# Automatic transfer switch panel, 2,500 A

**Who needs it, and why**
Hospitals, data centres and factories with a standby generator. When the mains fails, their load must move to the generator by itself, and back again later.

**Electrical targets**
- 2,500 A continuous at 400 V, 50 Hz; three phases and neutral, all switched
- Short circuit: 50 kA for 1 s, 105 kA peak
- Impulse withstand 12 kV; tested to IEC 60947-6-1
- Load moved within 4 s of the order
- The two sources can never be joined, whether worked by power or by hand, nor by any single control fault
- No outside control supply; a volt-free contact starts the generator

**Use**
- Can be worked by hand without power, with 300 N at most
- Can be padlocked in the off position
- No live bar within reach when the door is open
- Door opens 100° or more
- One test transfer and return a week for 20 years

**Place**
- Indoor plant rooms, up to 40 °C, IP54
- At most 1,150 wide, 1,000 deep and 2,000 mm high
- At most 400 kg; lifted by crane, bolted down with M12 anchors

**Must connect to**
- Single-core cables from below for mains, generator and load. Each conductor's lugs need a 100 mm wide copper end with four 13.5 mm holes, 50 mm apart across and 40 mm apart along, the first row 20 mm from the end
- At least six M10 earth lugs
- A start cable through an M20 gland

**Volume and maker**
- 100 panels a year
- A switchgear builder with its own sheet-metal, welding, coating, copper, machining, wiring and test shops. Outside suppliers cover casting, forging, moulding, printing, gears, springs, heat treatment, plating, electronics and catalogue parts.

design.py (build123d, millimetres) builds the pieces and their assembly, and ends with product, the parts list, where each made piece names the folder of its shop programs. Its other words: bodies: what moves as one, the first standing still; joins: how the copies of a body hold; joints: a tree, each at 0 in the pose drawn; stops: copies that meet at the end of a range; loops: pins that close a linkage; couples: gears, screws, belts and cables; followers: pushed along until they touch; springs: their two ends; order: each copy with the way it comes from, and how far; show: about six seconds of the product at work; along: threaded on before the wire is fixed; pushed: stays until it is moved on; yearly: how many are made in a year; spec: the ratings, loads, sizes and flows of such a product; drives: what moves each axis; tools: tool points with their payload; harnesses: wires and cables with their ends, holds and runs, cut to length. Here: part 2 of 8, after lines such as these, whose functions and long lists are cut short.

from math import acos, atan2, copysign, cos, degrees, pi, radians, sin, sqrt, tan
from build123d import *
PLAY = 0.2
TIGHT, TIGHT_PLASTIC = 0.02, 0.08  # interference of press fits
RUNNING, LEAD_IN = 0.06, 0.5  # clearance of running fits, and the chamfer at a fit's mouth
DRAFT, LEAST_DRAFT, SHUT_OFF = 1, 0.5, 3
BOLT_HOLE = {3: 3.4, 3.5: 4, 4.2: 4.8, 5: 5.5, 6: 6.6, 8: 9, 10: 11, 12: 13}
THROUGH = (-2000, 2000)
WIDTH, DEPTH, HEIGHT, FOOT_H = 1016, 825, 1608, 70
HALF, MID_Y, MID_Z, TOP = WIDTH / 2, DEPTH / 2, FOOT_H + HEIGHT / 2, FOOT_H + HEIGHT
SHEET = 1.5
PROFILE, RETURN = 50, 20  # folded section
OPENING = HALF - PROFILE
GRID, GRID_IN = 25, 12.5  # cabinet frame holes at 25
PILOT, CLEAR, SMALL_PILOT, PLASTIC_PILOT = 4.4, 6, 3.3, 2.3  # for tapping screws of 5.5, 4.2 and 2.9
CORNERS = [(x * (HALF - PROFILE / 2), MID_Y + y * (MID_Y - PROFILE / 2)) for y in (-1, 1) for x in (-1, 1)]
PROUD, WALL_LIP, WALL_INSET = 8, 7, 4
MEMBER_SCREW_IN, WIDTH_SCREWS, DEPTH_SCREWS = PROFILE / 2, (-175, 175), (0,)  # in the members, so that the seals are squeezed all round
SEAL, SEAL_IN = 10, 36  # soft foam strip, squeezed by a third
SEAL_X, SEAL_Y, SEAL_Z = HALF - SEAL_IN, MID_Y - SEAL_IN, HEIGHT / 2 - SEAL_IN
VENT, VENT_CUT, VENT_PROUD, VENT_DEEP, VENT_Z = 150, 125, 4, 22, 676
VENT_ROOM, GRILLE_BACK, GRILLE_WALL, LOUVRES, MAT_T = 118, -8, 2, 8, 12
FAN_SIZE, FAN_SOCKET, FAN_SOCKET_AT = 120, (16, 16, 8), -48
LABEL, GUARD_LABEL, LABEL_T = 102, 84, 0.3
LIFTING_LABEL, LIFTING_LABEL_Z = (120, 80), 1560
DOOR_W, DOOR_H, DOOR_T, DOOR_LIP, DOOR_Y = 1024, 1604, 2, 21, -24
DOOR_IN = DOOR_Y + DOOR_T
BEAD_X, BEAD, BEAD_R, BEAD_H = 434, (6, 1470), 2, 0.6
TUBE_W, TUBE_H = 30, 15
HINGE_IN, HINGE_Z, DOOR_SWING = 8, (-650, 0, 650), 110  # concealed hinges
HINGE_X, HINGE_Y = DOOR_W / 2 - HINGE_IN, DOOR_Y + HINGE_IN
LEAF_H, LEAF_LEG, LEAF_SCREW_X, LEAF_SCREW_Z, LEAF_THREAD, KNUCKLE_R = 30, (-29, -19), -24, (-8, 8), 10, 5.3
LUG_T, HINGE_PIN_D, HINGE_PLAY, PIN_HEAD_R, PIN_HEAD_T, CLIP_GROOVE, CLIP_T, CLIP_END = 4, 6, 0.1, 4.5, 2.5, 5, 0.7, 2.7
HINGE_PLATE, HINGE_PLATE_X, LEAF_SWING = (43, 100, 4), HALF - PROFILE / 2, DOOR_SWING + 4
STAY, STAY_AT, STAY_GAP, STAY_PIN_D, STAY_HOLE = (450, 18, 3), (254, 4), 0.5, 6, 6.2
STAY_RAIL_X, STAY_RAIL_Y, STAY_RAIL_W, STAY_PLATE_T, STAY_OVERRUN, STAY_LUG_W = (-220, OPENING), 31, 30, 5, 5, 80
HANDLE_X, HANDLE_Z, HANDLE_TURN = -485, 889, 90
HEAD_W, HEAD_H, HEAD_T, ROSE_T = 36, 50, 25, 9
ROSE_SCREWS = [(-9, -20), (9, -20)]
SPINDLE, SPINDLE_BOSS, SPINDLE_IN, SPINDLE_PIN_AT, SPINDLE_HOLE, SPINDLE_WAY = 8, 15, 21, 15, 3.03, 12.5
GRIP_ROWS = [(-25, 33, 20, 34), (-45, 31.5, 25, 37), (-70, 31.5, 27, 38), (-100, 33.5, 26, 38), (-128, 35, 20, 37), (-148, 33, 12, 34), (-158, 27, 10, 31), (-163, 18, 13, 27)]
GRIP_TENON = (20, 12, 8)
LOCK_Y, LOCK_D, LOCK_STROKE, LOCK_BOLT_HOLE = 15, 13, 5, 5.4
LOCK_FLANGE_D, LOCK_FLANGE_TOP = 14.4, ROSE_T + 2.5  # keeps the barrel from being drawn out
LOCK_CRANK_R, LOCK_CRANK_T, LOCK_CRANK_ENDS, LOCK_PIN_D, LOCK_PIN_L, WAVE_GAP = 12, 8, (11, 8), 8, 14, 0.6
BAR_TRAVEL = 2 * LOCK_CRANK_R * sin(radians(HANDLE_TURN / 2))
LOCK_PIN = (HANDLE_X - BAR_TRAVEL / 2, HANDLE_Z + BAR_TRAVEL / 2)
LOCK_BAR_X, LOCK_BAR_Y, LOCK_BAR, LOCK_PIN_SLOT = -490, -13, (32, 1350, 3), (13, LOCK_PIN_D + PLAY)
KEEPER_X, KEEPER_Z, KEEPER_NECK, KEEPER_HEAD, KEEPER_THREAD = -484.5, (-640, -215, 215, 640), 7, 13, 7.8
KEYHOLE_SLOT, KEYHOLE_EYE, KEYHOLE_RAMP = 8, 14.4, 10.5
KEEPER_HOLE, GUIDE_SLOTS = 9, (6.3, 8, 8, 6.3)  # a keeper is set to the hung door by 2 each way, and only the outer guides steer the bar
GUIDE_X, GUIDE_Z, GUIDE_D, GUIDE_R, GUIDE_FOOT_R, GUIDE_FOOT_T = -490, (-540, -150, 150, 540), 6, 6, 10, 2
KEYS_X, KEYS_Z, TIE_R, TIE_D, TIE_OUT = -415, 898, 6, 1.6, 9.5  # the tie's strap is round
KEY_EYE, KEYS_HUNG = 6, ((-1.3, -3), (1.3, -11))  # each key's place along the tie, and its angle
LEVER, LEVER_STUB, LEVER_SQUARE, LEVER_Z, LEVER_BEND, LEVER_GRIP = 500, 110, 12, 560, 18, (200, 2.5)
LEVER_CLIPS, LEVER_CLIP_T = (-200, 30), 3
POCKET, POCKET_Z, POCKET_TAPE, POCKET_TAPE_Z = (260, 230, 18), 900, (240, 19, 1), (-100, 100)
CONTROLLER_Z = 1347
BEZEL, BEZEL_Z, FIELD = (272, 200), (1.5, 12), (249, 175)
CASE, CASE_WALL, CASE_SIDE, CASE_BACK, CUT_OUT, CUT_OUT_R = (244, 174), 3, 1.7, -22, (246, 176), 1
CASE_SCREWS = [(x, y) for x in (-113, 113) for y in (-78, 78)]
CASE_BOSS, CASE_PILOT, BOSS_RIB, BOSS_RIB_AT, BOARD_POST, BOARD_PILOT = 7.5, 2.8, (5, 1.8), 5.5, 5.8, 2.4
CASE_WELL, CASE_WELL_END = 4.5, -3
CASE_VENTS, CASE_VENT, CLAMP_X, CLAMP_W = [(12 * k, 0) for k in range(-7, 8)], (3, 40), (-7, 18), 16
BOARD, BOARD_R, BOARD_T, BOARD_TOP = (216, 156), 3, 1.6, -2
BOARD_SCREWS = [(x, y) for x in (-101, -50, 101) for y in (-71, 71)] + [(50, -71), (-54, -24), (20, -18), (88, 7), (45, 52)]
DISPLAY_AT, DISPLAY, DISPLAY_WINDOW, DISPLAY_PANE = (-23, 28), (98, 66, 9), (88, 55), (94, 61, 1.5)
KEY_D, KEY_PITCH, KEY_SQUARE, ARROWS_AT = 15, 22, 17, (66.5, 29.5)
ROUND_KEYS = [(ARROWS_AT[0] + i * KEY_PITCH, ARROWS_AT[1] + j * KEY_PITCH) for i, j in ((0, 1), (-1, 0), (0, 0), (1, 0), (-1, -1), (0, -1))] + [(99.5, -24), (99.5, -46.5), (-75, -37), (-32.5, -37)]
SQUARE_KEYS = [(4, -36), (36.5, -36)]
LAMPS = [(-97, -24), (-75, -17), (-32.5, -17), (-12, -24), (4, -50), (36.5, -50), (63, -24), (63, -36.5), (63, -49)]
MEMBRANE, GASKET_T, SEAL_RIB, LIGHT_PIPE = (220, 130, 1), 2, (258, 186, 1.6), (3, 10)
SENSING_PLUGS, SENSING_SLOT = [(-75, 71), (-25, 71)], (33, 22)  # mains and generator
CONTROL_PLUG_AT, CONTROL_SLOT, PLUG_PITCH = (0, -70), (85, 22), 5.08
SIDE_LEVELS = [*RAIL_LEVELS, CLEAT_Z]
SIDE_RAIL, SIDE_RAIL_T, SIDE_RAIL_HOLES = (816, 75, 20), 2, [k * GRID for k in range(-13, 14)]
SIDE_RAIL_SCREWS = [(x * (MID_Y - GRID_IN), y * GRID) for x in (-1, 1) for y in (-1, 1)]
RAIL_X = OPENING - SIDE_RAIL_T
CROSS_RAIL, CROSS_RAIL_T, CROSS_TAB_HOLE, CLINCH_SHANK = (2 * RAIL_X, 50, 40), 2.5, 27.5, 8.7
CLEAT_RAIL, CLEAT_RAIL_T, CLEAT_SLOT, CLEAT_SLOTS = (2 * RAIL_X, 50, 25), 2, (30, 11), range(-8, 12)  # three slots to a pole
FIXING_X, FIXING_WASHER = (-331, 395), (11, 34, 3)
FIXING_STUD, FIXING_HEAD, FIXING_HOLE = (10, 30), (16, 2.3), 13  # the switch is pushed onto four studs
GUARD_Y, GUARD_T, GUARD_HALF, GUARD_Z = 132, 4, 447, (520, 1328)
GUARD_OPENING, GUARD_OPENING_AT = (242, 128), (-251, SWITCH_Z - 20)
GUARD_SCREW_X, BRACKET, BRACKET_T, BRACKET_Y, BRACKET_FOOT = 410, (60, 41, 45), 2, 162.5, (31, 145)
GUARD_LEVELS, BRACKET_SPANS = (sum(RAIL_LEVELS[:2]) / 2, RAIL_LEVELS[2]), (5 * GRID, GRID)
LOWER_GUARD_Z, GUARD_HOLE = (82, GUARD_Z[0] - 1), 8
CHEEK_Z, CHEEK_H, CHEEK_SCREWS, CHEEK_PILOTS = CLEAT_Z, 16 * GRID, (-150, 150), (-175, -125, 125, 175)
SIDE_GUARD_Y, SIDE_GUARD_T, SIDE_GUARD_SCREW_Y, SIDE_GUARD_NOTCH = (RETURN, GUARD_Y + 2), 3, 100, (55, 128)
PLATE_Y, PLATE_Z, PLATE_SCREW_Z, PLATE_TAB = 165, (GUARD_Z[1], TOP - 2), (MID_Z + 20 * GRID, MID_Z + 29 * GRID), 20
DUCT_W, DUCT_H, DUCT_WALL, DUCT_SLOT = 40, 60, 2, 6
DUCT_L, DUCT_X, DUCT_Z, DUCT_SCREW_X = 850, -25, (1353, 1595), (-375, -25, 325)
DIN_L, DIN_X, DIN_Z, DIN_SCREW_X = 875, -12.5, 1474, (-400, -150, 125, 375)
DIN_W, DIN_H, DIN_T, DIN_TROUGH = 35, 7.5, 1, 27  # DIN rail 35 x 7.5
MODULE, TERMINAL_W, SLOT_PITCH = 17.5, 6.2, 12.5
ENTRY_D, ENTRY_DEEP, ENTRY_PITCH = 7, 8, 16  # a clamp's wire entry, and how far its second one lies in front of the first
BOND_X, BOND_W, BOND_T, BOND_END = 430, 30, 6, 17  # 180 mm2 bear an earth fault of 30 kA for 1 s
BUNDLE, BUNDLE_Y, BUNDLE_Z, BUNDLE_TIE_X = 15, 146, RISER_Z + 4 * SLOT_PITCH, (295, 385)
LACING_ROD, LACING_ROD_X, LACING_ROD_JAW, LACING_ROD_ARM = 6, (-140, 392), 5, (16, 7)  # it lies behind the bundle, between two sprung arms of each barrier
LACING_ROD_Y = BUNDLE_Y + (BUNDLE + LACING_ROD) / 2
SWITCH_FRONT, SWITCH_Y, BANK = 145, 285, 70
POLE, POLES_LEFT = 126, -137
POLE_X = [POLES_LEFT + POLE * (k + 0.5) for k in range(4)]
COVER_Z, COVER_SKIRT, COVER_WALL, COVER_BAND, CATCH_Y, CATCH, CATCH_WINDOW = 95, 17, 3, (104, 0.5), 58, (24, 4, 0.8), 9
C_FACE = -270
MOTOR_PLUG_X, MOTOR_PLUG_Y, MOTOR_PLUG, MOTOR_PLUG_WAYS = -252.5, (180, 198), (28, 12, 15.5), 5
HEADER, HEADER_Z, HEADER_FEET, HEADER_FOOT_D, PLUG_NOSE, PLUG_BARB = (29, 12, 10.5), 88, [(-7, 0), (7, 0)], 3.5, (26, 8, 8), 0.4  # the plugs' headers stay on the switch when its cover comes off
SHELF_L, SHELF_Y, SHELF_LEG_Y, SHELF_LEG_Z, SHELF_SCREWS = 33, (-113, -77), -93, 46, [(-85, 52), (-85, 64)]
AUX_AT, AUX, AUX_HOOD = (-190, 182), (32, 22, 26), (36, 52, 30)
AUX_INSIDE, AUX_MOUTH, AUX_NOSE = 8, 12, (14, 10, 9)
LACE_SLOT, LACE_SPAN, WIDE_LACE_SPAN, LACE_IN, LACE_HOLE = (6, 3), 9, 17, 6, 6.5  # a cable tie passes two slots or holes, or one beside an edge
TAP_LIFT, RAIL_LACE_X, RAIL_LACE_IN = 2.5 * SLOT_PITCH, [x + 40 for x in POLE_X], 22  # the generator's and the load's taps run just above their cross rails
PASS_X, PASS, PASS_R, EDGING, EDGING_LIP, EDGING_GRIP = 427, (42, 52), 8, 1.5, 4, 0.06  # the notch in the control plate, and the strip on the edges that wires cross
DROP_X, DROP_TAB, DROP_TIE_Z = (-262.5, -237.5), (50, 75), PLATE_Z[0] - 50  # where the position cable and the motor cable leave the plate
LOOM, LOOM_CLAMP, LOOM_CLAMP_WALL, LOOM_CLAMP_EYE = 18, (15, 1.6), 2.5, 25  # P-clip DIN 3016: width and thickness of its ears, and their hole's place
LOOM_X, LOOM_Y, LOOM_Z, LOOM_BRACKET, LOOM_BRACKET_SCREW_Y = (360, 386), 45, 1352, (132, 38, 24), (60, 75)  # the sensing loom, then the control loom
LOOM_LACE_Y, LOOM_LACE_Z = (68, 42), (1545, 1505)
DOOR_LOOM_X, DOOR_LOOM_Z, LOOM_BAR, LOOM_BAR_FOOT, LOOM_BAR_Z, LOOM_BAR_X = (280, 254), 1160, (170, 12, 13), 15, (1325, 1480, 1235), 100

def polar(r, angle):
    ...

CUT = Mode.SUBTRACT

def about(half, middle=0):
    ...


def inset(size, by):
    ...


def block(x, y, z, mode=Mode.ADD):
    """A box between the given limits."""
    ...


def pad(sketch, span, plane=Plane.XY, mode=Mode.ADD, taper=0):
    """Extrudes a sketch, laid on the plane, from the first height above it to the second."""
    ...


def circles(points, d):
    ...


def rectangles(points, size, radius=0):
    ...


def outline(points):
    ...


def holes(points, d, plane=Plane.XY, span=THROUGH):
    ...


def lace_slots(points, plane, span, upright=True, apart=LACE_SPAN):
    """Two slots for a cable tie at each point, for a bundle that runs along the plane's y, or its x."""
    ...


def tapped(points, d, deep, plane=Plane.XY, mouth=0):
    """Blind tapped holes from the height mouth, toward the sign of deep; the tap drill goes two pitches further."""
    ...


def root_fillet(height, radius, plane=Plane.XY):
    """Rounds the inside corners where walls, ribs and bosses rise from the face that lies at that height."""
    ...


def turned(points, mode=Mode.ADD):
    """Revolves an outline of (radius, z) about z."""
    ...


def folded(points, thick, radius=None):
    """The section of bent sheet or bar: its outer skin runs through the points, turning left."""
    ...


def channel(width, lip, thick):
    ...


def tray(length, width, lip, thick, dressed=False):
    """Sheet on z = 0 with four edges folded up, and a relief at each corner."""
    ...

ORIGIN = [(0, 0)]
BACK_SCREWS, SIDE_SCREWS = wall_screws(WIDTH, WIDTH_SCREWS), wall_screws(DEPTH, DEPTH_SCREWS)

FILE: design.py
ROOF_SCREWS = [(x, y) for x in WIDTH_SCREWS for y in about(MID_Y - MEMBER_SCREW_IN)] + [(x, y) for x in about(HALF - MEMBER_SCREW_IN) for y in DEPTH_SCREWS]


def make_back_wall():
    with BuildPart() as p:
        tray(WIDTH - 2 * WALL_INSET, HEIGHT - 2 * WALL_INSET, WALL_LIP, SHEET)
        holes(BACK_SCREWS, CLEAR)
    return p.part


def make_side_wall():
    # On the right it hangs upside down, with the fan low in it
    with BuildPart() as p:
        tray(DEPTH - 2 * WALL_INSET, HEIGHT - 2 * WALL_INSET, WALL_LIP, SHEET)
        holes(SIDE_SCREWS, CLEAR)
        pad(rectangles([(0, VENT_Z)], (VENT_CUT, VENT_CUT)), THROUGH, mode=CUT)
    return p.part


def make_roof():
    with BuildPart() as p:
        tray(WIDTH - 2 * WALL_INSET, DEPTH - 2 * WALL_INSET, WALL_LIP, SHEET)
        holes([(x, y - MID_Y) for x, y in CORNERS], BOLT_HOLE[12])
        holes(ROOF_SCREWS, CLEAR)
    return p.part


def make_seal(half):
    """One side of a ring of four strips."""
    with BuildPart() as p:
        block((SEAL - half, half), about(SEAL / 2), (0, SEAL))
    return p.part


def make_label(width):
    with BuildPart() as p:
        pad(outline([(-width / 2, 0), (width / 2, 0), (0, width * sin(radians(60)))]), (0, LABEL_T))
        fillet(p.edges().filter_by(Axis.Z), 1.5)
    return p.part


def make_lifting_label():
    """Printed with a lifting frame over the panel, its four slings upright."""
    with BuildPart() as p:
        pad(rectangles(ORIGIN, LIFTING_LABEL, 3), (0, LABEL_T))
    return p.part


def filter_frame():
    """Clips into the wall, with a cross behind the mat and two pockets for the grille's barbs; z is outward."""
    body = VENT_CUT - 0.6
    pad(rectangles(ORIGIN, (VENT, VENT), 4), (0, VENT_PROUD))
    pad(rectangles(ORIGIN, (body, body)), (-VENT_DEEP, 0))
    pad(rectangles(ORIGIN, (VENT_ROOM, VENT_ROOM)), THROUGH, mode=CUT)
    block(about(VENT_ROOM / 2 + 1), about(21), (GRILLE_BACK, GRILLE_BACK / 2), CUT)
    for size in ((VENT_ROOM, 3), (3, VENT_ROOM)):
        pad(rectangles(ORIGIN, size), (-VENT_DEEP, GRILLE_BACK - MAT_T))
    for s in (-1, 1):
        pad(outline([(s * body / 2, -SHEET), (s * (body / 2 + 0.9), -SHEET), (s * body / 2, -8)]), about(15), Plane.XZ)


def make_filter_grille():
    """Prised out to change the mat."""
    size = VENT_ROOM - 2 * PLAY
    room = size - 2 * GRILLE_WALL
    with BuildPart() as p:
        pad(rectangles(ORIGIN, (size, size)), (GRILLE_BACK, VENT_PROUD))
        pad(rectangles(ORIGIN, (room, room)), THROUGH, mode=CUT)
        for k in range(LOUVRES):
            y = k * room / LOUVRES - room / 2
            pad(outline([(y, VENT_PROUD), (y + 3, VENT_PROUD), (y + 14.5, GRILLE_BACK), (y + 11.5, GRILLE_BACK)]), about(room / 2), Plane.YZ)
        for s in (-1, 1):
            pad(outline([(s * size / 2, GRILLE_BACK / 2), (s * (size / 2 + 0.9), GRILLE_BACK / 2), (s * size / 2, GRILLE_BACK)]), about(20), Plane.XZ)
    return p.part


def make_filter_mat():
    with BuildPart() as p:
        pad(rectangles(ORIGIN, (VENT_ROOM, VENT_ROOM)), (GRILLE_BACK - MAT_T, GRILLE_BACK))
    return p.part


FAN_Z = (-VENT_DEEP - 38, -VENT_DEEP)


def make_exit_filter():
    with BuildPart() as p:
        filter_frame()
    return p.part


def make_fan_housing():
    with BuildPart() as p:
        filter_frame()
        pad(rectangles(ORIGIN, (FAN_SIZE, FAN_SIZE)), FAN_Z)
        holes(ORIGIN, 114, span=(FAN_Z[0] + 3, FAN_Z[1]))
        for r in (24, 33, 42, 51):
            turned([(r, FAN_Z[0]), (r + 6, FAN_Z[0]), (r + 6, FAN_Z[0] + 3), (r, FAN_Z[0] + 3)], CUT)
        for size in ((116, 4), (4, 116)):
            pad(rectangles(ORIGIN, size), (FAN_Z[0], FAN_Z[0] + 3))
        pad(circles(ORIGIN, 8), (FAN_Z[0], FAN_Z[1] - 8))
        pad(rectangles([(FAN_SOCKET_AT, sum(FAN_Z) / 2)], FAN_SOCKET), (-FAN_SIZE / 2, FAN_SOCKET[2] - FAN_SIZE / 2), Plane.YZ, CUT)  # for a terminal plug, 3 ways at 5.08
    return p.part


def make_fan_rotor():
    with BuildPart() as p:
        pad(circles(ORIGIN, 46), (FAN_Z[0] + 3.2, FAN_Z[1] - 4))
        with Locations((0, 0, sum(FAN_Z) / 2)), PolarLocations(37, 7):
            Box(34, 24, 1.5, rotation=(50, 0, 0))
        holes(ORIGIN, 8.1, span=(FAN_Z[0], FAN_Z[1] - 7.8))
    return p.part


# ------------------------------------------------------------------ Door, hinges and lock


CUT_OUT_AT, SPINDLE_AT = (0, CONTROLLER_Z - MID_Z), (-HANDLE_X, HANDLE_Z - MID_Z)
ROSE_HOLES = [(SPINDLE_AT[0] - x, SPINDLE_AT[1] + y) for x, y in ROSE_SCREWS]


def make_door(dressed=True):
    """Seen from inside: its x runs against the cabinet's. A low bead runs down each side of its face."""
    beads = rectangles([(x, 0) for x in about(BEAD_X)], inset(BEAD, -BEAD_H), BEAD_R + BEAD_H)
    with BuildPart() as p:
        tray(DOOR_W, DOOR_H, DOOR_LIP, DOOR_T, dressed)
        pad(beads, (0, -BEAD_H), taper=45)
        pad(beads, (DOOR_T, DOOR_T - BEAD_H), mode=CUT, taper=45)
        pad(rectangles([CUT_OUT_AT], CUT_OUT, CUT_OUT_R), THROUGH, mode=CUT)
        holes([SPINDLE_AT], SPINDLE_WAY)
        holes(ROSE_HOLES, BOLT_HOLE[3])
    return p.part


def door_tube(length):
    pad(rectangles(ORIGIN, (TUBE_W, TUBE_H), SHEET), about(length / 2), Plane.YZ)
    pad(rectangles(ORIGIN, (TUBE_W - 2 * SHEET, TUBE_H - 2 * SHEET)), THROUGH, Plane.YZ, CUT)


def make_door_stile():
    with BuildPart() as p:
        door_tube(2 * SEAL_Z)
    return p.part


def make_door_rail():
    with BuildPart() as p:
        door_tube(2 * (SEAL_X - TUBE_W))
    return p.part


def make_hinge_leaf():
    """A swan neck round the door's folded edge."""
    reach, along = polar(HINGE_IN - DOOR_T, LEAF_SWING), polar(1, LEAF_SWING + 90)
    brow, root = reach + along * 5, reach + along * ((LEAF_LEG[1] - reach.X) / along.X)
    crown = polar(KNUCKLE_R, degrees(atan2(brow.Y, brow.X) - acos(KNUCKLE_R / brow.length)))
    with BuildPart() as p:
        with BuildSketch() as s:
            with BuildLine():
                Polyline(crown, brow, root, (LEAF_LEG[1], -HINGE_Y), (LEAF_LEG[0], -HINGE_Y), (LEAF_LEG[0], -KNUCKLE_R), (0, -KNUCKLE_R))
                ThreePointArc((0, -KNUCKLE_R), (KNUCKLE_R, 0), crown)
            make_face()
            fillet([s.vertices().sort_by_distance(at)[0] for at in (root, (LEAF_LEG[0], -KNUCKLE_R))], 3.2)
        extrude(amount=LEAF_H / 2, both=True)
        holes(ORIGIN, HINGE_PIN_D)
        tapped([(LEAF_SCREW_X, z) for z in LEAF_SCREW_Z], 5, LEAF_THREAD, Plane.XZ, HINGE_Y)
    return p.part


def make_hinge_plate():
    """Backs the upright's skin behind a leaf."""
    with BuildPart() as p:
        pad(rectangles(ORIGIN, HINGE_PLATE, 3), (0, HINGE_PLATE[2]))
        holes([(HINGE_X + LEAF_SCREW_X - HINGE_PLATE_X, z) for z in LEAF_SCREW_Z], BOLT_HOLE[5])
    return p.part


def make_hinge_lug():
    """Stands out from the door's stile."""
    inside = HINGE_IN - DOOR_T
    with BuildPart() as p:
        block((SEAL_X - HINGE_X, inside), about(inside), (0, LUG_T))
        fillet(p.edges().filter_by(Axis.Z).group_by(Axis.X)[-1], inside - 1)
        holes(ORIGIN, HINGE_PIN_D + 0.2)
    return p.part


HINGE_STACK = LEAF_H + 2 * LUG_T + 1


def clip_groove(z):
    return z, z + CLIP_T + 0.05


def clip_end(r, z):
    """The grooved end of a pin, for an E-clip that starts at z."""
    g, (_, far) = CLIP_GROOVE / 2, clip_groove(z)
    return [(r, z), (g, z), (g, far), (r, far), (r, z + CLIP_END - LEAD_IN), (r - LEAD_IN, z + CLIP_END), (0, z + CLIP_END)]


GUIDE_SEAT = LOCK_BAR_Y - DOOR_IN - PLAY
GUIDE_CLIP_Z = GUIDE_SEAT + LOCK_BAR[2] + 2 * PLAY
GUIDE_OUTLINE = [(0, 0), (GUIDE_FOOT_R, 0), (GUIDE_FOOT_R, GUIDE_FOOT_T), (GUIDE_R, GUIDE_FOOT_T), (GUIDE_R, GUIDE_SEAT), (GUIDE_D / 2, GUIDE_SEAT), *clip_end(GUIDE_D / 2, GUIDE_CLIP_Z)]
HINGE_PIN_R = (HINGE_PIN_D - HINGE_PLAY) / 2
HINGE_PIN_OUTLINE = [(0, -PIN_HEAD_T), (PIN_HEAD_R, -PIN_HEAD_T), (PIN_HEAD_R, 0), (HINGE_PIN_R, 0), *clip_end(HINGE_PIN_R, HINGE_STACK + PLAY)]


def make_hinge_pin():
    with BuildPart() as p:
        turned(HINGE_PIN_OUTLINE)
    return p.part


def stay_slide(swing):
    """Where the stay's far pin lies in the slot when the door stands open by so much."""
    hinge = Vector(HINGE_X, HINGE_Y)
    pin = hinge + (Vector(STAY_AT) - hinge).rotate(Axis.Z, swing)
    return Vector(pin.X - sqrt(STAY[0] ** 2 - (STAY_RAIL_Y - pin.Y) ** 2), STAY_RAIL_Y)


STAY_GRIP = STAY[2] + STAY_GAP + STAY_PLATE_T + PLAY


def make_stay_rail():
    """The end of its slot stops the door, so that the hinges are not levered."""
    first, last = stay_slide(0).X - STAY_OVERRUN, stay_slide(DOOR_SWING).X - (STAY_HOLE - STAY_PIN_D) / 2
    with BuildPart() as p:
        block(STAY_RAIL_X, about(STAY_RAIL_W / 2), (0, STAY_PLATE_T))
        fillet(p.edges().filter_by(Axis.Z).group_by(Axis.X)[0], 5)
        with BuildSketch():
            SlotCenterPoint(((first + last) / 2, 0), (last, 0), STAY_HOLE)
        extrude(amount=STAY_PLATE_T, mode=CUT)
    return p.part


def make_stay_lug():
    """Its foot is welded along the door's lower rail."""
    eye, foot = STAY[1] / 2, DOOR_IN + TUBE_H - STAY_AT[1]
    with BuildPart() as p:
        block(about(STAY_LUG_W / 2), (foot, eye), (0, STAY_PLATE_T))
        fillet(p.edges().filter_by(Axis.Z).group_by(Axis.Y)[-1], eye)
        holes(ORIGIN, STAY_HOLE)
    return p.part


def make_door_stay():
    length, width, thick = STAY
    with BuildPart() as p:
        with BuildSketch():
            SlotCenterPoint((length / 2, 0), (length, 0), width)
        extrude(amount=thick)
        holes([(0, 0), (length, 0)], STAY_HOLE)
    return p.part


def make_stay_pin():
    r = STAY_PIN_D / 2
    with BuildPart() as p:
        turned([(0, -2), (5, -2), (5, 0), (r, 0), *clip_end(r, STAY_GRIP)])
    return p.part


def make_lock_guide():
    with BuildPart() as p:
        turned(GUIDE_OUTLINE)
    return p.part


KEEPER_DRAW = (KEEPER_HEAD - KEEPER_NECK) / 2
KEEPER_OUTLINE = [(0, 0), (KEEPER_HEAD / 2, 0), *[(d / 2, z - LOCK_BAR_Y) for d, z in (
    (KEEPER_HEAD, -4), (KEEPER_NECK, -4), (KEEPER_NECK, -PLAY), (KEEPER_HEAD, KEEPER_DRAW - PLAY), (KEEPER_HEAD, 4), (KEEPER_NECK, 5.5), (0, 5.5))]]


def make_keeper():
    with BuildPart() as p:
        turned(KEEPER_OUTLINE)
        tapped(ORIGIN, 5, KEEPER_THREAD)
    return p.part


def make_lock_bar():
    """Slides down to bring its keyholes to the keepers' heads; going up, their tapers climb the cones and draw the door onto its seal."""
    eye = link(KEYHOLE_EYE / 2, KEYHOLE_SLOT / 2, Vector(0, -KEYHOLE_RAMP))
    with BuildPart() as p:
        with BuildSketch():
            RectangleRounded(*LOCK_BAR[:2], 3)
            for z, width in zip(GUIDE_Z, GUIDE_SLOTS):
                with Locations((GUIDE_X - LOCK_BAR_X, z + BAR_TRAVEL / 2)):
                    SlotCenterToCenter(BAR_TRAVEL, width, 90, mode=CUT)
            with Locations(*[(KEEPER_X - LOCK_BAR_X, z + BAR_TRAVEL / 2) for z in KEEPER_Z]):
                SlotCenterToCenter(BAR_TRAVEL, KEYHOLE_SLOT, 90, mode=CUT)
                with Locations((0, BAR_TRAVEL / 2)):
                    add(eye, mode=CUT)
            with Locations(((LOCK_PIN[0] + HANDLE_X - LOCK_CRANK_R) / 2 - LOCK_BAR_X, LOCK_PIN[1] - MID_Z)):
                SlotOverall(*LOCK_PIN_SLOT, mode=CUT)
        extrude(amount=LOCK_BAR[2])
    return p.part


def link(r0, r1, end):
    """The outline of a lever from a hub at the origin to a boss at end."""
    angle, spread = degrees(atan2(end.Y, end.X)), degrees(acos((r0 - r1) / end.length))
    with BuildSketch() as s:
        with BuildLine():
            a, b = (polar(r0, angle + k * spread) for k in (1, -1))
            c, d = (end + polar(r1, angle + k * spread) for k in (-1, 1))
            ThreePointArc(a, polar(-r0, angle), b)
            Line(b, c)
            ThreePointArc(c, end + polar(r1, angle), d)
            Line(d, a)
        make_face()
    return s.sketch


LOCK_CRANK_PIN = polar(LOCK_CRANK_R, 180 - HANDLE_TURN / 2)


def make_lock_crank():
    """Reaches to the lock bar, so that its pin is loaded at the root."""
    with BuildPart() as p:
        pad(link(*LOCK_CRANK_ENDS, LOCK_CRANK_PIN), (0, LOCK_CRANK_T))
        pad(rectangles(ORIGIN, (SPINDLE + PLAY,) * 2), THROUGH, mode=CUT)
        holes([LOCK_CRANK_PIN], LOCK_PIN_D - TIGHT)
    return p.part


SPINDLE_BACK = -DOOR_T - WAVE_GAP - LOCK_CRANK_T
SPINDLE_END = SPINDLE_BACK + 2  # the weld lies sunk in the crank, clear of the lock bar
HEAD_Z = (ROSE_T, ROSE_T + HEAD_T)


def make_lock_spindle():
    with BuildPart() as p:
        pad(rectangles(ORIGIN, (SPINDLE, SPINDLE)), (SPINDLE_END, SPINDLE_IN))
        holes([(0, SPINDLE_PIN_AT)], SPINDLE_HOLE, Plane.YZ)
    return p.part


def make_handle_rose():
    with BuildPart() as p:
        pad(rectangles(ORIGIN, (HEAD_W, HEAD_H), 3), (0, ROSE_T))
        holes(ORIGIN, SPINDLE_BOSS + 0.3)
        holes([(0, LOCK_Y)], LOCK_BOLT_HOLE)
        holes(ROSE_SCREWS, PLASTIC_PILOT, span=(0, ROSE_T - 0.8))
    return p.part


GRIP_SEAT = sum(GRIP_ROWS[0][2:]) / 2


def make_handle_head():
    with BuildPart() as p:
        pad(rectangles(ORIGIN, (HEAD_W, HEAD_H), 3), HEAD_Z)
        fillet(p.edges().group_by(Axis.Z)[-1], 2.5)
        pad(circles(ORIGIN, SPINDLE_BOSS), (0.5, ROSE_T))
        pad(rectangles(ORIGIN, (SPINDLE + PLAY,) * 2), (0, SPINDLE_IN + 1), mode=CUT)
        holes([(0, SPINDLE_PIN_AT)], 3 - TIGHT_PLASTIC, Plane.YZ)
        holes([(0, LOCK_Y)], LOCK_D + PLAY)
        holes([(0, LOCK_Y)], LOCK_FLANGE_D + 2 * PLAY, span=(ROSE_T, LOCK_FLANGE_TOP))
        block(about(GRIP_TENON[0] / 2 + 0.1), (-HEAD_H / 2, GRIP_TENON[1] + 0.5 - HEAD_H / 2), about(GRIP_TENON[2] / 2 + 0.1, GRIP_SEAT), CUT)
    return p.part


def make_handle_grip():
    """A bow that stands off the door and comes back to it at its tip."""
    with BuildPart() as p:
        for y, width, near, far in GRIP_ROWS:
            with BuildSketch(Plane.XZ.offset(-y)), Locations((0, (near + far) / 2)):
                RectangleRounded(width, far - near, 4.5)
        loft()
        block(about(GRIP_TENON[0] / 2), (-HEAD_H / 2, GRIP_TENON[1] - HEAD_H / 2), about(GRIP_TENON[2] / 2, GRIP_SEAT))
    return p.part


def make_lock_barrel():
    a, b = HEAD_Z
    with BuildPart() as p:
        turned([(4.1, a + 0.5), (LOCK_FLANGE_D / 2, a + 0.5), (LOCK_FLANGE_D / 2, LOCK_FLANGE_TOP), (LOCK_D / 2, LOCK_FLANGE_TOP), (LOCK_D / 2, b),
                (4.6, b), (4.6, b - 12), (2.6, b - 12), (2.6, a + 3 + LOCK_STROKE), (4.1, a + 3 + LOCK_STROKE)])
    return p.part


def make_lock_plunger():
    """Pushed in, its bolt stands in the rose; the key lets it out."""
    a, b = HEAD_Z
    with BuildPart() as p:
        turned([(0, a + 0.5 - LOCK_STROKE), (2.5, a + 0.5 - LOCK_STROKE), (2.5, a + 1), (4, a + 1), (4, a + 3), (2.5, a + 3), (2.5, b - 12), (4.5, b - 12), (4.5, b), (0, b)])
        block(about(0.8), about(3), (b - 6, b), CUT)
    return p.part


def make_tie_mount():
    with BuildPart() as p:
        pad(rectangles([(0, 4)], (28, 22), 2), (0, 2))
        block(about(5), about(2), (2, 6.2))
        block(about(1.5), about(2), (2, 4.9), CUT)
    return p.part


def make_cable_tie():
    tail = Plane((0, 0, TIE_OUT + TIE_R), z_dir=(48, -12, -6))
    with BuildPart() as p:
        with Locations(Location((0, 0, TIE_OUT), (0, 90, 0))):
            Torus(TIE_R, TIE_D / 2)
        block(about(2), about(2), about(1.7, TIE_OUT + TIE_R))
        pad(circles(ORIGIN, TIE_D), (0, 50), tail)
    return p.part


def make_key():
    """The origin is where it hangs."""
    with BuildPart() as p:
        pad(rectangles([(0, -8.5)], (19, 22), 5), about(1.25))
        pad(outline([(-3.5, -19), (-3.5, -38), (0, -41), (3.5, -38), (2, -34), (3.5, -31), (2, -27), (3.5, -24), (3.5, -19)]), about(1))
        holes([(0, -KEY_EYE / 2)], KEY_EYE)
    return p.part


def make_hand_lever():
    """Works the switch with both hands and some 220 N; at 0 it goes in pointing to the right. It is kept inside the door."""
    with BuildPart() as p:
        pad(folded([(-LEVER / 2, LEVER_STUB), (-LEVER / 2, 0), (LEVER / 2, 0)], LEVER_SQUARE, LEVER_BEND), (0, LEVER_SQUARE))
    return p.part


def make_lever_grip():
    """The origin is the middle of the lever's end."""
    length, wall = LEVER_GRIP
    with BuildPart() as p:
        pad(rectangles(ORIGIN, (LEVER_SQUARE + 2 * wall,) * 2, 4), (-length, wall), Plane.YZ)
        fillet(p.edges().group_by(Axis.X)[-1], 2)
        pad(rectangles(ORIGIN, (LEVER_SQUARE - TIGHT_PLASTIC,) * 2), (-length, 0), Plane.YZ, CUT)
    return p.part

def make_lever_clip():
    half, foot, top = LEVER_SQUARE / 2, LEVER_CLIP_T, LEVER_CLIP_T + LEVER_SQUARE
    with BuildPart() as p:
        block(about(12), about(14), (0, foot))
        for s in (-1, 1):
            pad(outline([(s * half, foot), (s * (half + 1.5), foot), (s * (half + 1.5), top + 3), (s * (half + 0.5), top + 3), (s * (half - 0.6), top), (s * half, top)]), about(8), Plane.YZ)
    return p.part


LOOM_CLAMP_R = LOOM / 2 + LOOM_CLAMP_WALL


def make_loom_clamp():
    """A rubber-lined P-clip, DIN 3016; its screw stands at the origin, and the loom runs through it along y."""
    wide, thick = LOOM_CLAMP
    with BuildPart() as p:
        pad(circles(ORIGIN, wide), (0, thick))
        block((0, LOOM_CLAMP_EYE), about(wide / 2), (0, thick))
        pad(circles([(LOOM_CLAMP_EYE, LOOM_CLAMP_R)], 2 * LOOM_CLAMP_R), about(wide / 2), Plane.XZ)
        holes([(LOOM_CLAMP_EYE, LOOM_CLAMP_R)], LOOM, Plane.XZ)
        holes(ORIGIN, BOLT_HOLE[6])
    return p.part


def make_loom_tie():
    """Round the bundle and the rod behind it, which run through it along z."""
    rod = [(LACING_ROD_Y - BUNDLE_Y, 0)]
    with BuildPart() as p:
        pad(circles(ORIGIN, BUNDLE + 2) + circles(rod, LACING_ROD + 2), about(1.25))
        block(about(2.25), (BUNDLE / 2, BUNDLE / 2 + 4), about(2.25))
        holes(ORIGIN, BUNDLE + PLAY)
        holes(rod, LACING_ROD)
    return p.part


def make_lacing_rod():
    """Snaps into the mains barriers, and carries the bundle clear of the bars."""
    with BuildPart() as p:
        pad(circles(ORIGIN, LACING_ROD), LACING_ROD_X)
    return p.part


def make_loom_bar():
    """A bridge on the door, to which a loom is tied; its feet are spot-welded, and lie on the plane z = its height."""
    length, wide, high = LOOM_BAR
    leg = length / 2 - SHEET
    with BuildPart() as p:
        pad(channel(length, high / 2, SHEET), about(wide / 2), Plane.XZ)
        pad(folded([(leg + LOOM_BAR_FOOT, high), (leg, high), (leg, high / 2)], SHEET), about(wide / 2), Plane.XZ)
        mirror(about=Plane.YZ)
    return p.part


def make_pocket_tape():
    with BuildPart() as p:
        pad(rectangles(ORIGIN, POCKET_TAPE), (0, POCKET_TAPE[2]))
    return p.part


def make_plan_pocket():
    with BuildPart() as p:
        pad(rectangles(ORIGIN, POCKET, 6), (0, POCKET[2]))
        block(about(POCKET[0] / 2 - 6), (6 - POCKET[1] / 2, POCKET[1]), (1.5, POCKET[2] - 1.5), CUT)
        holes([(0, POCKET[1] / 2)], 80, span=(2, POCKET[2]))
    return p.part


# ------------------------------------------------------------------ Controller

FIELD_Z = BEZEL_Z[1] - 1
FASCIA_IN = FIELD_Z - CASE_WALL


def make_fascia():
    """A hollow bezel whose rim and rib press the gasket on the door, and the case that passes through it."""
    under_rim = BEZEL_Z[1] - CASE_WALL
    with BuildPart() as p:
        pad(rectangles(ORIGIN, BEZEL, 3), BEZEL_Z, taper=DRAFT)
        chamfer(p.edges().group_by(Axis.Z)[-1], 1.5)
        pad(rectangles(ORIGIN, FIELD, 2), (BEZEL_Z[1], FIELD_Z), mode=CUT, taper=DRAFT)
        pad(rectangles(ORIGIN, inset(BEZEL, CASE_WALL), 1), (BEZEL_Z[0], under_rim), mode=CUT, taper=DRAFT)
        pad(rectangles(ORIGIN, SEAL_RIB, 4), (under_rim, BEZEL_Z[0]), taper=DRAFT)
        pad(rectangles(ORIGIN, inset(SEAL_RIB, SEAL_RIB[2]), 2.5), (BEZEL_Z[0], under_rim), mode=CUT, taper=DRAFT)
        pad(rectangles(ORIGIN, CASE, 3), (under_rim, CASE_BACK), taper=LEAST_DRAFT)
        pad(rectangles(ORIGIN, inset(CASE, CASE_SIDE), 1.5), (CASE_BACK, FASCIA_IN), mode=CUT, taper=LEAST_DRAFT)
        root_fillet(under_rim, 0.8)
        # Screw bosses, each tied to both walls, and the board's posts
        pad(circles(CASE_SCREWS, CASE_BOSS), (FASCIA_IN, CASE_BACK), taper=LEAST_DRAFT)
        pad(rectangles([(x + copysign(BOSS_RIB_AT, x), y) for x, y in CASE_SCREWS], BOSS_RIB), (FASCIA_IN, CASE_BACK + 2), taper=LEAST_DRAFT)
        pad(rectangles([(x, y + copysign(BOSS_RIB_AT, y)) for x, y in CASE_SCREWS], BOSS_RIB[::-1]), (FASCIA_IN, CASE_BACK + 2), taper=LEAST_DRAFT)
        pad(circles(BOARD_SCREWS, BOARD_POST), (FASCIA_IN, BOARD_TOP), taper=LEAST_DRAFT)
        root_fillet(FASCIA_IN, 0.8)
        pad(circles(CASE_SCREWS, CASE_WELL), (CASE_BACK, CASE_WELL_END), mode=CUT, taper=LEAST_DRAFT)
        pad(circles(CASE_SCREWS, CASE_PILOT), (CASE_WELL_END, FASCIA_IN), mode=CUT, taper=LEAST_DRAFT)
        pad(circles(BOARD_SCREWS, BOARD_PILOT), (BOARD_TOP, FASCIA_IN), mode=CUT, taper=LEAST_DRAFT)
        # Display, keys and lamps
        pad(rectangles([DISPLAY_AT], DISPLAY_WINDOW, 1), THROUGH, mode=CUT)
        pad(rectangles([DISPLAY_AT], inset(DISPLAY_PANE, -PLAY), 1), (FIELD_Z - DISPLAY_PANE[2], FIELD_Z), mode=CUT)
        pad(circles(ROUND_KEYS, KEY_D + 0.7), (FIELD_Z, FASCIA_IN), mode=CUT, taper=DRAFT)
        pad(rectangles(SQUARE_KEYS, (KEY_SQUARE + 0.7,) * 2, 2), (FIELD_Z, FASCIA_IN), mode=CUT, taper=DRAFT)
        holes(LAMPS, LIGHT_PIPE[0] - TIGHT_PLASTIC)
    return p.part


def make_key_membrane():
    """Seals the keys behind the fascia."""
    with BuildPart() as p:
        pad(rectangles(ORIGIN, MEMBRANE, 3), (0, MEMBRANE[2]))
        pad(rectangles([DISPLAY_AT], DISPLAY_WINDOW, 1), THROUGH, mode=CUT)
        holes(ROUND_KEYS, KEY_D - 0.4)
        pad(rectangles(SQUARE_KEYS, (KEY_SQUARE - 0.4,) * 2, 2), THROUGH, mode=CUT)
        holes(LAMPS, LIGHT_PIPE[0])
        holes(BOARD_SCREWS, BOARD_POST + 2)
    return p.part


def make_controller_gasket():
    with BuildPart() as p:
        pad(rectangles(ORIGIN, inset(BEZEL, 1), 3), (BEZEL_Z[0] - GASKET_T, BEZEL_Z[0]))
        pad(rectangles(ORIGIN, CUT_OUT, 3), THROUGH, mode=CUT)
    return p.part


def make_display_pane():
    with BuildPart() as p:
        pad(rectangles(ORIGIN, DISPLAY_PANE, 1), (0, DISPLAY_PANE[2]))
    return p.part


def make_controller_board():
    with BuildPart() as p:
        pad(rectangles(ORIGIN, BOARD, BOARD_R), (0, BOARD_T))
        holes(BOARD_SCREWS, 3.2)
    return p.part


def make_display():
    with BuildPart() as p:
        pad(rectangles(ORIGIN, DISPLAY), (0, DISPLAY[2]))
    return p.part


def make_key_switch(cap):
    with BuildPart() as p:
        block(about(6), about(6), (0, 7))
        pad(circles(ORIGIN, 4), (7, 9))
        pad(cap, (9, BEZEL_Z[1] + 0.5 - BOARD_TOP))
        fillet(p.edges().group_by(Axis.Z)[-1], 1)
    return p.part


PLUG_WAYS = [((k - (MOTOR_PLUG_WAYS - 1) / 2) * PLUG_PITCH, 0) for k in range(MOTOR_PLUG_WAYS)]


def plug_nose(size, mouth, mode=Mode.ADD):
    """A plug's nose with a latching barb on each side, or the hollow for it."""
    tip = mouth - size[2]
    pad(rectangles(ORIGIN, size), (tip, mouth), mode=mode)
    for s in BOTH:
        pad(outline([(s * size[1] / 2, tip + 1), (s * (size[1] / 2 + PLUG_BARB), tip + 3), (s * size[1] / 2, tip + 3 + PLUG_BARB)]), about(2), Plane.YZ, mode)


def make_motor_plug():
    """A terminal plug; z = 0 is its header's mouth."""
    with BuildPart() as p:
        pad(rectangles(ORIGIN, MOTOR_PLUG), (0, MOTOR_PLUG[2]))
        plug_nose(PLUG_NOSE, 0)
        pad(rectangles(PLUG_WAYS, (3, 4)), (MOTOR_PLUG[2] - 4, MOTOR_PLUG[2]), mode=CUT)
    return p.part


def make_motor_header():
    """z = 0 is its mouth; its wires enter screw clamps from -y, and two feet snap into the bracket."""
    r, under = HEADER_FOOT_D / 2, -HEADER[2] - BRACKET_T
    with BuildPart() as p:
        pad(rectangles(ORIGIN, HEADER), (-HEADER[2], 0))
        plug_nose(PLUG_NOSE, 0, CUT)
        holes([(x, -HEADER[2] / 2) for x, _ in PLUG_WAYS], 3, Plane.XZ, (HEADER[1] / 2 - 1.5, HEADER[1]))
        pad(circles(HEADER_FEET, HEADER_FOOT_D), (under, -HEADER[2]))
        with Locations(*[(x, y, under) for x, y in HEADER_FEET]):
            Cone(r - 0.3, r + 0.3, 1.2, align=(Align.CENTER, Align.CENTER, Align.MAX))
    return p.part


def make_header_bracket():
    """Holds both headers under the motor cover's openings; x = 0 lies on the motor plate, y and z count from the switch's middle."""
    top = HEADER_Z - HEADER[2]
    with BuildPart() as p:
        pad(folded([(SHELF_L, top), (0, top), (0, SHELF_LEG_Z)], BRACKET_T), (-SHELF_Y[1], -SHELF_LEG_Y), Plane.XZ)
        block((3 * BRACKET_T, SHELF_L), SHELF_Y, (top - BRACKET_T, top))
        holes([(MOTOR_PLUG_X - C_FACE + x, y - SWITCH_Y) for y in MOTOR_PLUG_Y for x, _ in HEADER_FEET], HEADER_FOOT_D)
        holes(SHELF_SCREWS, BOLT_HOLE[3], Plane.YZ)
    return p.part


def make_auxiliary_socket():
    """Its flange lies on z = 0, and two barbs spring out behind the hood's wall."""
    with BuildPart() as p:
        pad(rectangles(ORIGIN, AUX), (-AUX_INSIDE, AUX_MOUTH))
        pad(rectangles(ORIGIN, inset(AUX, -1.2)), (0, 1.5))
        plug_nose(AUX_NOSE, AUX_MOUTH, CUT)
        for s in (-1, 1):
            pad(outline([(s * AUX[0] / 2, -COVER_WALL - 0.1), (s * (AUX[0] / 2 + 0.7), -COVER_WALL - 0.1), (s * AUX[0] / 2, -AUX_INSIDE)]), about(3), Plane.XZ)
    return p.part


def make_auxiliary_plug():
    """Its hood grips the cable and leads it out sideways; z = 0 is the socket's flange."""
    with BuildPart() as p:
        plug_nose(AUX_NOSE, AUX_MOUTH)
        pad(rectangles(ORIGIN, AUX), (AUX_MOUTH, AUX[2]))
        pad(rectangles([(0, (AUX_HOOD[1] - AUX[1]) / 2)], AUX_HOOD, 2), (AUX[2] - 4, AUX[2] + AUX_HOOD[2]))
    return p.part


def make_controller_back():
    with BuildPart() as p:
        pad(rectangles(ORIGIN, CASE, 3), (0, CASE_WALL))
        holes(CASE_SCREWS, BOLT_HOLE[3.5])
        for places, size in ((SENSING_PLUGS, SENSING_SLOT), ([CONTROL_PLUG_AT], CONTROL_SLOT)):
            pad(rectangles(places, size, 1), THROUGH, mode=CUT)
        pad(rectangles(CASE_VENTS, CASE_VENT, 1), THROUGH, mode=CUT)
    return p.part


CLAMP_Z = CASE_BACK - CASE_WALL - SHEET


def make_controller_clamp():
    with BuildPart() as p:
        pad(folded([(CLAMP_X[0], 0), (CLAMP_X[1], 0), (CLAMP_X[1], -DOOR_T - CLAMP_Z)], SHEET), about(CLAMP_W / 2), Plane.XZ)
        holes(ORIGIN, BOLT_HOLE[3.5])
    return p.part


# ------------------------------------------------------------------ Rails, guard and control plate

PAIR = about(GRID / 2)


def make_side_rail():
    length, high, lip = SIDE_RAIL
    with BuildPart() as p:
        pad(channel(high, lip, SIDE_RAIL_T), about(MID_Y - PROFILE - 5), Plane.YZ)
        block(about(length / 2), about(high / 2 - 2 * SIDE_RAIL_T), (0, SIDE_RAIL_T))
        holes(SIDE_RAIL_SCREWS, CLEAR)
        holes([(x, y) for x in SIDE_RAIL_HOLES for y in PAIR], BOLT_HOLE[6])
        holes([(x, 0) for x in about(MID_Y - SIDE_GUARD_SCREW_Y)], PILOT)
    return p.part


def make_cross_rail():
    """Carries the switch or four post insulators, and takes the earth bond and the ties of the generator's taps."""
    with BuildPart() as p:
        tray(*CROSS_RAIL, CROSS_RAIL_T)
        holes([(y, CROSS_TAB_HOLE) for y in PAIR], CLINCH_SHANK, Plane.YZ)
        holes([(x, 0) for x in FIXING_X], FIXING_STUD[0])
        holes([(x, 0) for x in (*POLE_X, BOND_X)], BOLT_HOLE[10])
        lace_slots([(x, RAIL_LACE_IN) for x in RAIL_LACE_X], Plane.XZ, (0, CROSS_RAIL[1]), False, WIDE_LACE_SPAN)
    return p.part


def make_cleat_rail():
    """The power cables are cleated to it, so that neither their weight nor a short circuit's forces hang on the bars."""
    with BuildPart() as p:
        tray(*CLEAT_RAIL, CLEAT_RAIL_T)
        holes([(y, GRID_IN) for y in PAIR], PILOT, Plane.YZ)
        with BuildSketch(), Locations(*[(POLE_X[0] + k * POLE / 3, 0) for k in CLEAT_SLOTS]):
            SlotOverall(*CLEAT_SLOT)
        extrude(amount=CLEAT_RAIL_T, mode=CUT)
    return p.part


def make_guard_bracket():
    """Its foot sits on one side rail, or spans two."""
    flange, leg, high = BRACKET
    with BuildPart() as p:
        pad(folded([(-flange, 0), (0, 0), (0, leg)], BRACKET_T), about(high / 2))
        block((-BRACKET_T, 0), (leg - BRACKET_FOOT[0], leg), about(BRACKET_FOOT[1] / 2))
        holes([(GUARD_SCREW_X - RAIL_X, 0)], PILOT, Plane.XZ)
        holes([(BRACKET_Y - GUARD_Y - GUARD_T, z) for span in BRACKET_SPANS for z in about(span / 2)], PILOT, Plane.YZ)
    return p.part


def make_guard_cheek():
    """Reaches from an upright back to the guards, and carries both where they meet; the lowest side rail lies in its notch."""
    back = GUARD_Y + GUARD_T + BRACKET_T
    with BuildPart() as p:
        pad(folded([(0, 3), (0, back), (-BRACKET[0], back)], BRACKET_T), about(CHEEK_H / 2))
        block((-4 * BRACKET_T, 0), THROUGH, about(SIDE_RAIL[1] / 2 + 2), CUT)
        holes([(GUARD_SCREW_X - OPENING, z) for z in CHEEK_PILOTS], PILOT, Plane.XZ)
        holes([(GRID_IN, z) for z in CHEEK_SCREWS], CLEAR, Plane.YZ)
    return p.part


GUARD_SCREWS = [(x, z) for z in (*GUARD_LEVELS, CHEEK_Z + CHEEK_PILOTS[-1]) for x in about(GUARD_SCREW_X)]
LOWER_GUARD_SCREWS = [(x, CHEEK_Z + z) for z in CHEEK_PILOTS[::2] for x in about(GUARD_SCREW_X)]


def guard_sheet(span, screws):
    """Its y is the height above the floor."""
    pad(rectangles([(0, sum(span) / 2)], (2 * GUARD_HALF, span[1] - span[0]), 8), (0, GUARD_T))
    holes(screws, GUARD_HOLE)


def make_guard():
    """Selector, hand socket and padlock are reached through its opening."""
    with BuildPart() as p:
        guard_sheet(GUARD_Z, GUARD_SCREWS)
        pad(rectangles([GUARD_OPENING_AT], GUARD_OPENING, 6), THROUGH, mode=CUT)
    return p.part


def make_lower_guard():
    """Closes the cable room down to the gland plate."""
    with BuildPart() as p:
        guard_sheet(LOWER_GUARD_Z, LOWER_GUARD_SCREWS)
    return p.part


def make_side_guard():
    """Closes the way round the guards' edge, from the floor up to the control plate; x runs to the back, y is the height above the floor."""
    (near, far), (sill_y, sill_z), low, high = SIDE_GUARD_Y, SIDE_GUARD_NOTCH, LOWER_GUARD_Z[0], GUARD_Z[1]
    with BuildPart() as p:
        pad(outline([(near, high), (near, sill_z), (sill_y, sill_z), (sill_y, low), (far, low), (far, high)]), (0, SIDE_GUARD_T))
        fillet(p.edges().filter_by(Axis.Z), 4)
        holes([(SIDE_GUARD_SCREW_Y, z) for z in SIDE_LEVELS], GUARD_HOLE)
    return p.part


FLANGE_X = OPENING - SHEET


def wire_pass(wider=0):
    """The notch through which the wires from the riser reach the lower duct; it is open below, so that they are laid in, not threaded."""
    return rectangles([(PASS_X, PLATE_Z[0])], inset((PASS[0], 2 * PASS[1]), -wider), PASS_R + wider)


def make_control_plate():
    """Closes the cabinet from the guard up to the roof; a tab on each side backs a side guard, and one below takes the ties of the switch's cables. Its z is the height above the floor."""
    back = PLATE_Y + SHEET
    with BuildPart() as p:
        pad(folded([(OPENING, 3), (OPENING, back), (-OPENING, back), (-OPENING, 3)], SHEET), PLATE_Z)
        for s in BOTH:
            block((s * OPENING, s * (OPENING - SHEET)), SIDE_GUARD_Y, (PLATE_Z[0] - PLATE_TAB, PLATE_Z[0]))
        block(THROUGH, (0, PROFILE + 2), (PLATE_Z[1] - PROFILE, TOP), CUT)
        holes([(GRID_IN, z) for z in PLATE_SCREW_Z], CLEAR, Plane.YZ)
        holes([(x, DIN_Z) for x in DIN_SCREW_X], SMALL_PILOT, Plane.XZ)
        holes([(x, z) for x in DUCT_SCREW_X for z in DUCT_Z], BOLT_HOLE[4.2], Plane.XZ)
        pad(wire_pass(), THROUGH, Plane.XZ, CUT)
        block(about(DROP_TAB[0] / 2, sum(DROP_X) / 2), (PLATE_Y, back), (PLATE_Z[0] - DROP_TAB[1], PLATE_Z[0]))
        fillet(p.edges().filter_by(Axis.Y).group_by(Axis.Z)[0], 5)
        lace_slots([(x, DROP_TIE_Z) for x in DROP_X], Plane.XZ, THROUGH)
        lace_slots([(y, z) for y in LOOM_LACE_Y for z in LOOM_LACE_Z], Plane.YZ, (0, HALF))
        holes([(y, LOOM_Z) for y in LOOM_BRACKET_SCREW_Y], SMALL_PILOT, Plane.YZ, (0, HALF))
    return p.part


EDGING_OUTSIDE, EDGING_GROOVE = [about(half, -PLATE_Y - SHEET / 2) for half in (SHEET / 2 + EDGING, (SHEET - EDGING_GRIP) / 2)]


def make_tab_edge_strip():
    """Covers the lower edge of the control plate's tab."""
    x, z = sum(DROP_X) / 2, PLATE_Z[0] - DROP_TAB[1]
    with BuildPart() as p:
        pad(rectangles([(x, z + (EDGING_LIP - EDGING) / 2)], (DROP_TAB[0] - 10, EDGING_LIP + EDGING)), EDGING_OUTSIDE, Plane.XZ)
        pad(rectangles([(x, z + DROP_TAB[1] / 2)], DROP_TAB), EDGING_GROOVE, Plane.XZ, CUT)
    return p.part


def make_edge_strip():
    """Covers the cut edge of the control plate's notch."""
    with BuildPart() as p:
        pad(wire_pass(EDGING_LIP), EDGING_OUTSIDE, Plane.XZ)
        pad(wire_pass(EDGING_LIP) - wire_pass(), EDGING_GROOVE, Plane.XZ, CUT)
        pad(wire_pass(-EDGING), THROUGH, Plane.XZ, CUT)
        split(bisect_by=Plane.XY.offset(PLATE_Z[0]))
    return p.part


def make_loom_bracket():
    """Holds the door's looms so far from the upright that they clear it with the door wide open; the origin is its outer corner."""
    arm, foot, high = LOOM_BRACKET
    with BuildPart() as p:
        pad(folded([(-arm, 0), (0, 0), (0, foot)], BRACKET_T), about(high / 2))
        fillet(p.edges().filter_by(Axis.Y).group_by(Axis.X)[0], 5)
        holes([(x + s * LOOM_CLAMP_EYE - FLANGE_X, 0) for s, x in zip(BOTH, LOOM_X)], PILOT, Plane.XZ)
        holes([(y - LOOM_Y, 0) for y in LOOM_BRACKET_SCREW_Y], BOLT_HOLE[4.2], Plane.YZ)
    return p.part


def make_duct(length, width, high, screws, pilot, windows=()):
    """Slotted wiring duct with its lid, along x, its back on z = 0; fingers are broken out where a bundle enters."""
    count = int(length / 2 / SLOT_PITCH) - 1
    with BuildPart() as p:
        block(about(length / 2), about(width / 2), (0, high))
        block(THROUGH, about(width / 2 - DUCT_WALL), (DUCT_WALL, high - DUCT_WALL), CUT)
        pad(rectangles([(SLOT_PITCH * k, high / 2) for k in range(-count, count + 1)], (DUCT_SLOT, high - 16)), THROUGH, Plane.XZ, CUT)
        for x, wall, fingers in windows:
            block(about(fingers * SLOT_PITCH / 2, x), (0, wall * width), about(high / 2 - 8, high / 2), CUT)
        holes([(x, 0) for x in screws], pilot, span=(0, DUCT_WALL))
    return p.part


def make_din_rail():
    """DIN rail 35 x 7.5."""
    w, t = DIN_W / 2, DIN_TROUGH / 2
    half = [(t, 0), (t, DIN_H - DIN_T), (w, DIN_H - DIN_T), (w, DIN_H), (t - DIN_T, DIN_H), (t - DIN_T, DIN_T)]
    with BuildPart() as p:
        pad(outline(half + [(-y, z) for y, z in half[::-1]]), about(DIN_L / 2), Plane.YZ)
        with BuildSketch(), GridLocations(25, 0, DIN_L // 25 - 1, 1):
            SlotOverall(15, 5.3)
        extrude(amount=DIN_T, mode=CUT)
    return p.part


def clamp_row(width, ways):
    return [(k - (ways - 1) / 2) * width / ways for k in range(ways)]


def entry_heights(size, entries):
    return [size[1] / 2 + z for z in clamp_row(entries * ENTRY_PITCH, entries)]


def make_rail_device(width, size, ways=1, relief=None, entries=1):
    """A modular device on a DIN foot, with a grip, flag or dial in relief on its nose and so many wire entries to a clamp; z = 0 is the face of the rail's lips."""
    high, shoulder, nose = size
    lip = DIN_W / 2 + 0.15
    half = [(lip, 0), (lip, -1.2), (lip - 1.2, -1.2), (lip, -4), (lip + 1.5, -4), (lip + 1.5, 0), (high / 2, 0), (high / 2, shoulder), (min(22.5, high / 4), shoulder), (min(22.5, high / 4), nose)]
    row = clamp_row(width, ways)
    with BuildPart() as p:
        pad(outline(half + [(-y, z) for y, z in half[::-1]]), about(width / 2), Plane.YZ)
        holes([(x, y) for x in row for y in about(high * 0.38)], min(6, width / 2), span=(shoulder - 5, shoulder))
        for z in entry_heights(size, entries):
            for s in BOTH:
                holes([(x, z) for x in row], min(ENTRY_D, width / ways - 1.2), Plane.XZ, (s * (high / 2 - ENTRY_DEEP), s * high))
        if relief:
            pad(relief, (nose, nose + 3))
    return p.part


EARTH_SCREWS = [(x, y) for x in about(HALF - GRID_IN) for y in PAIR]
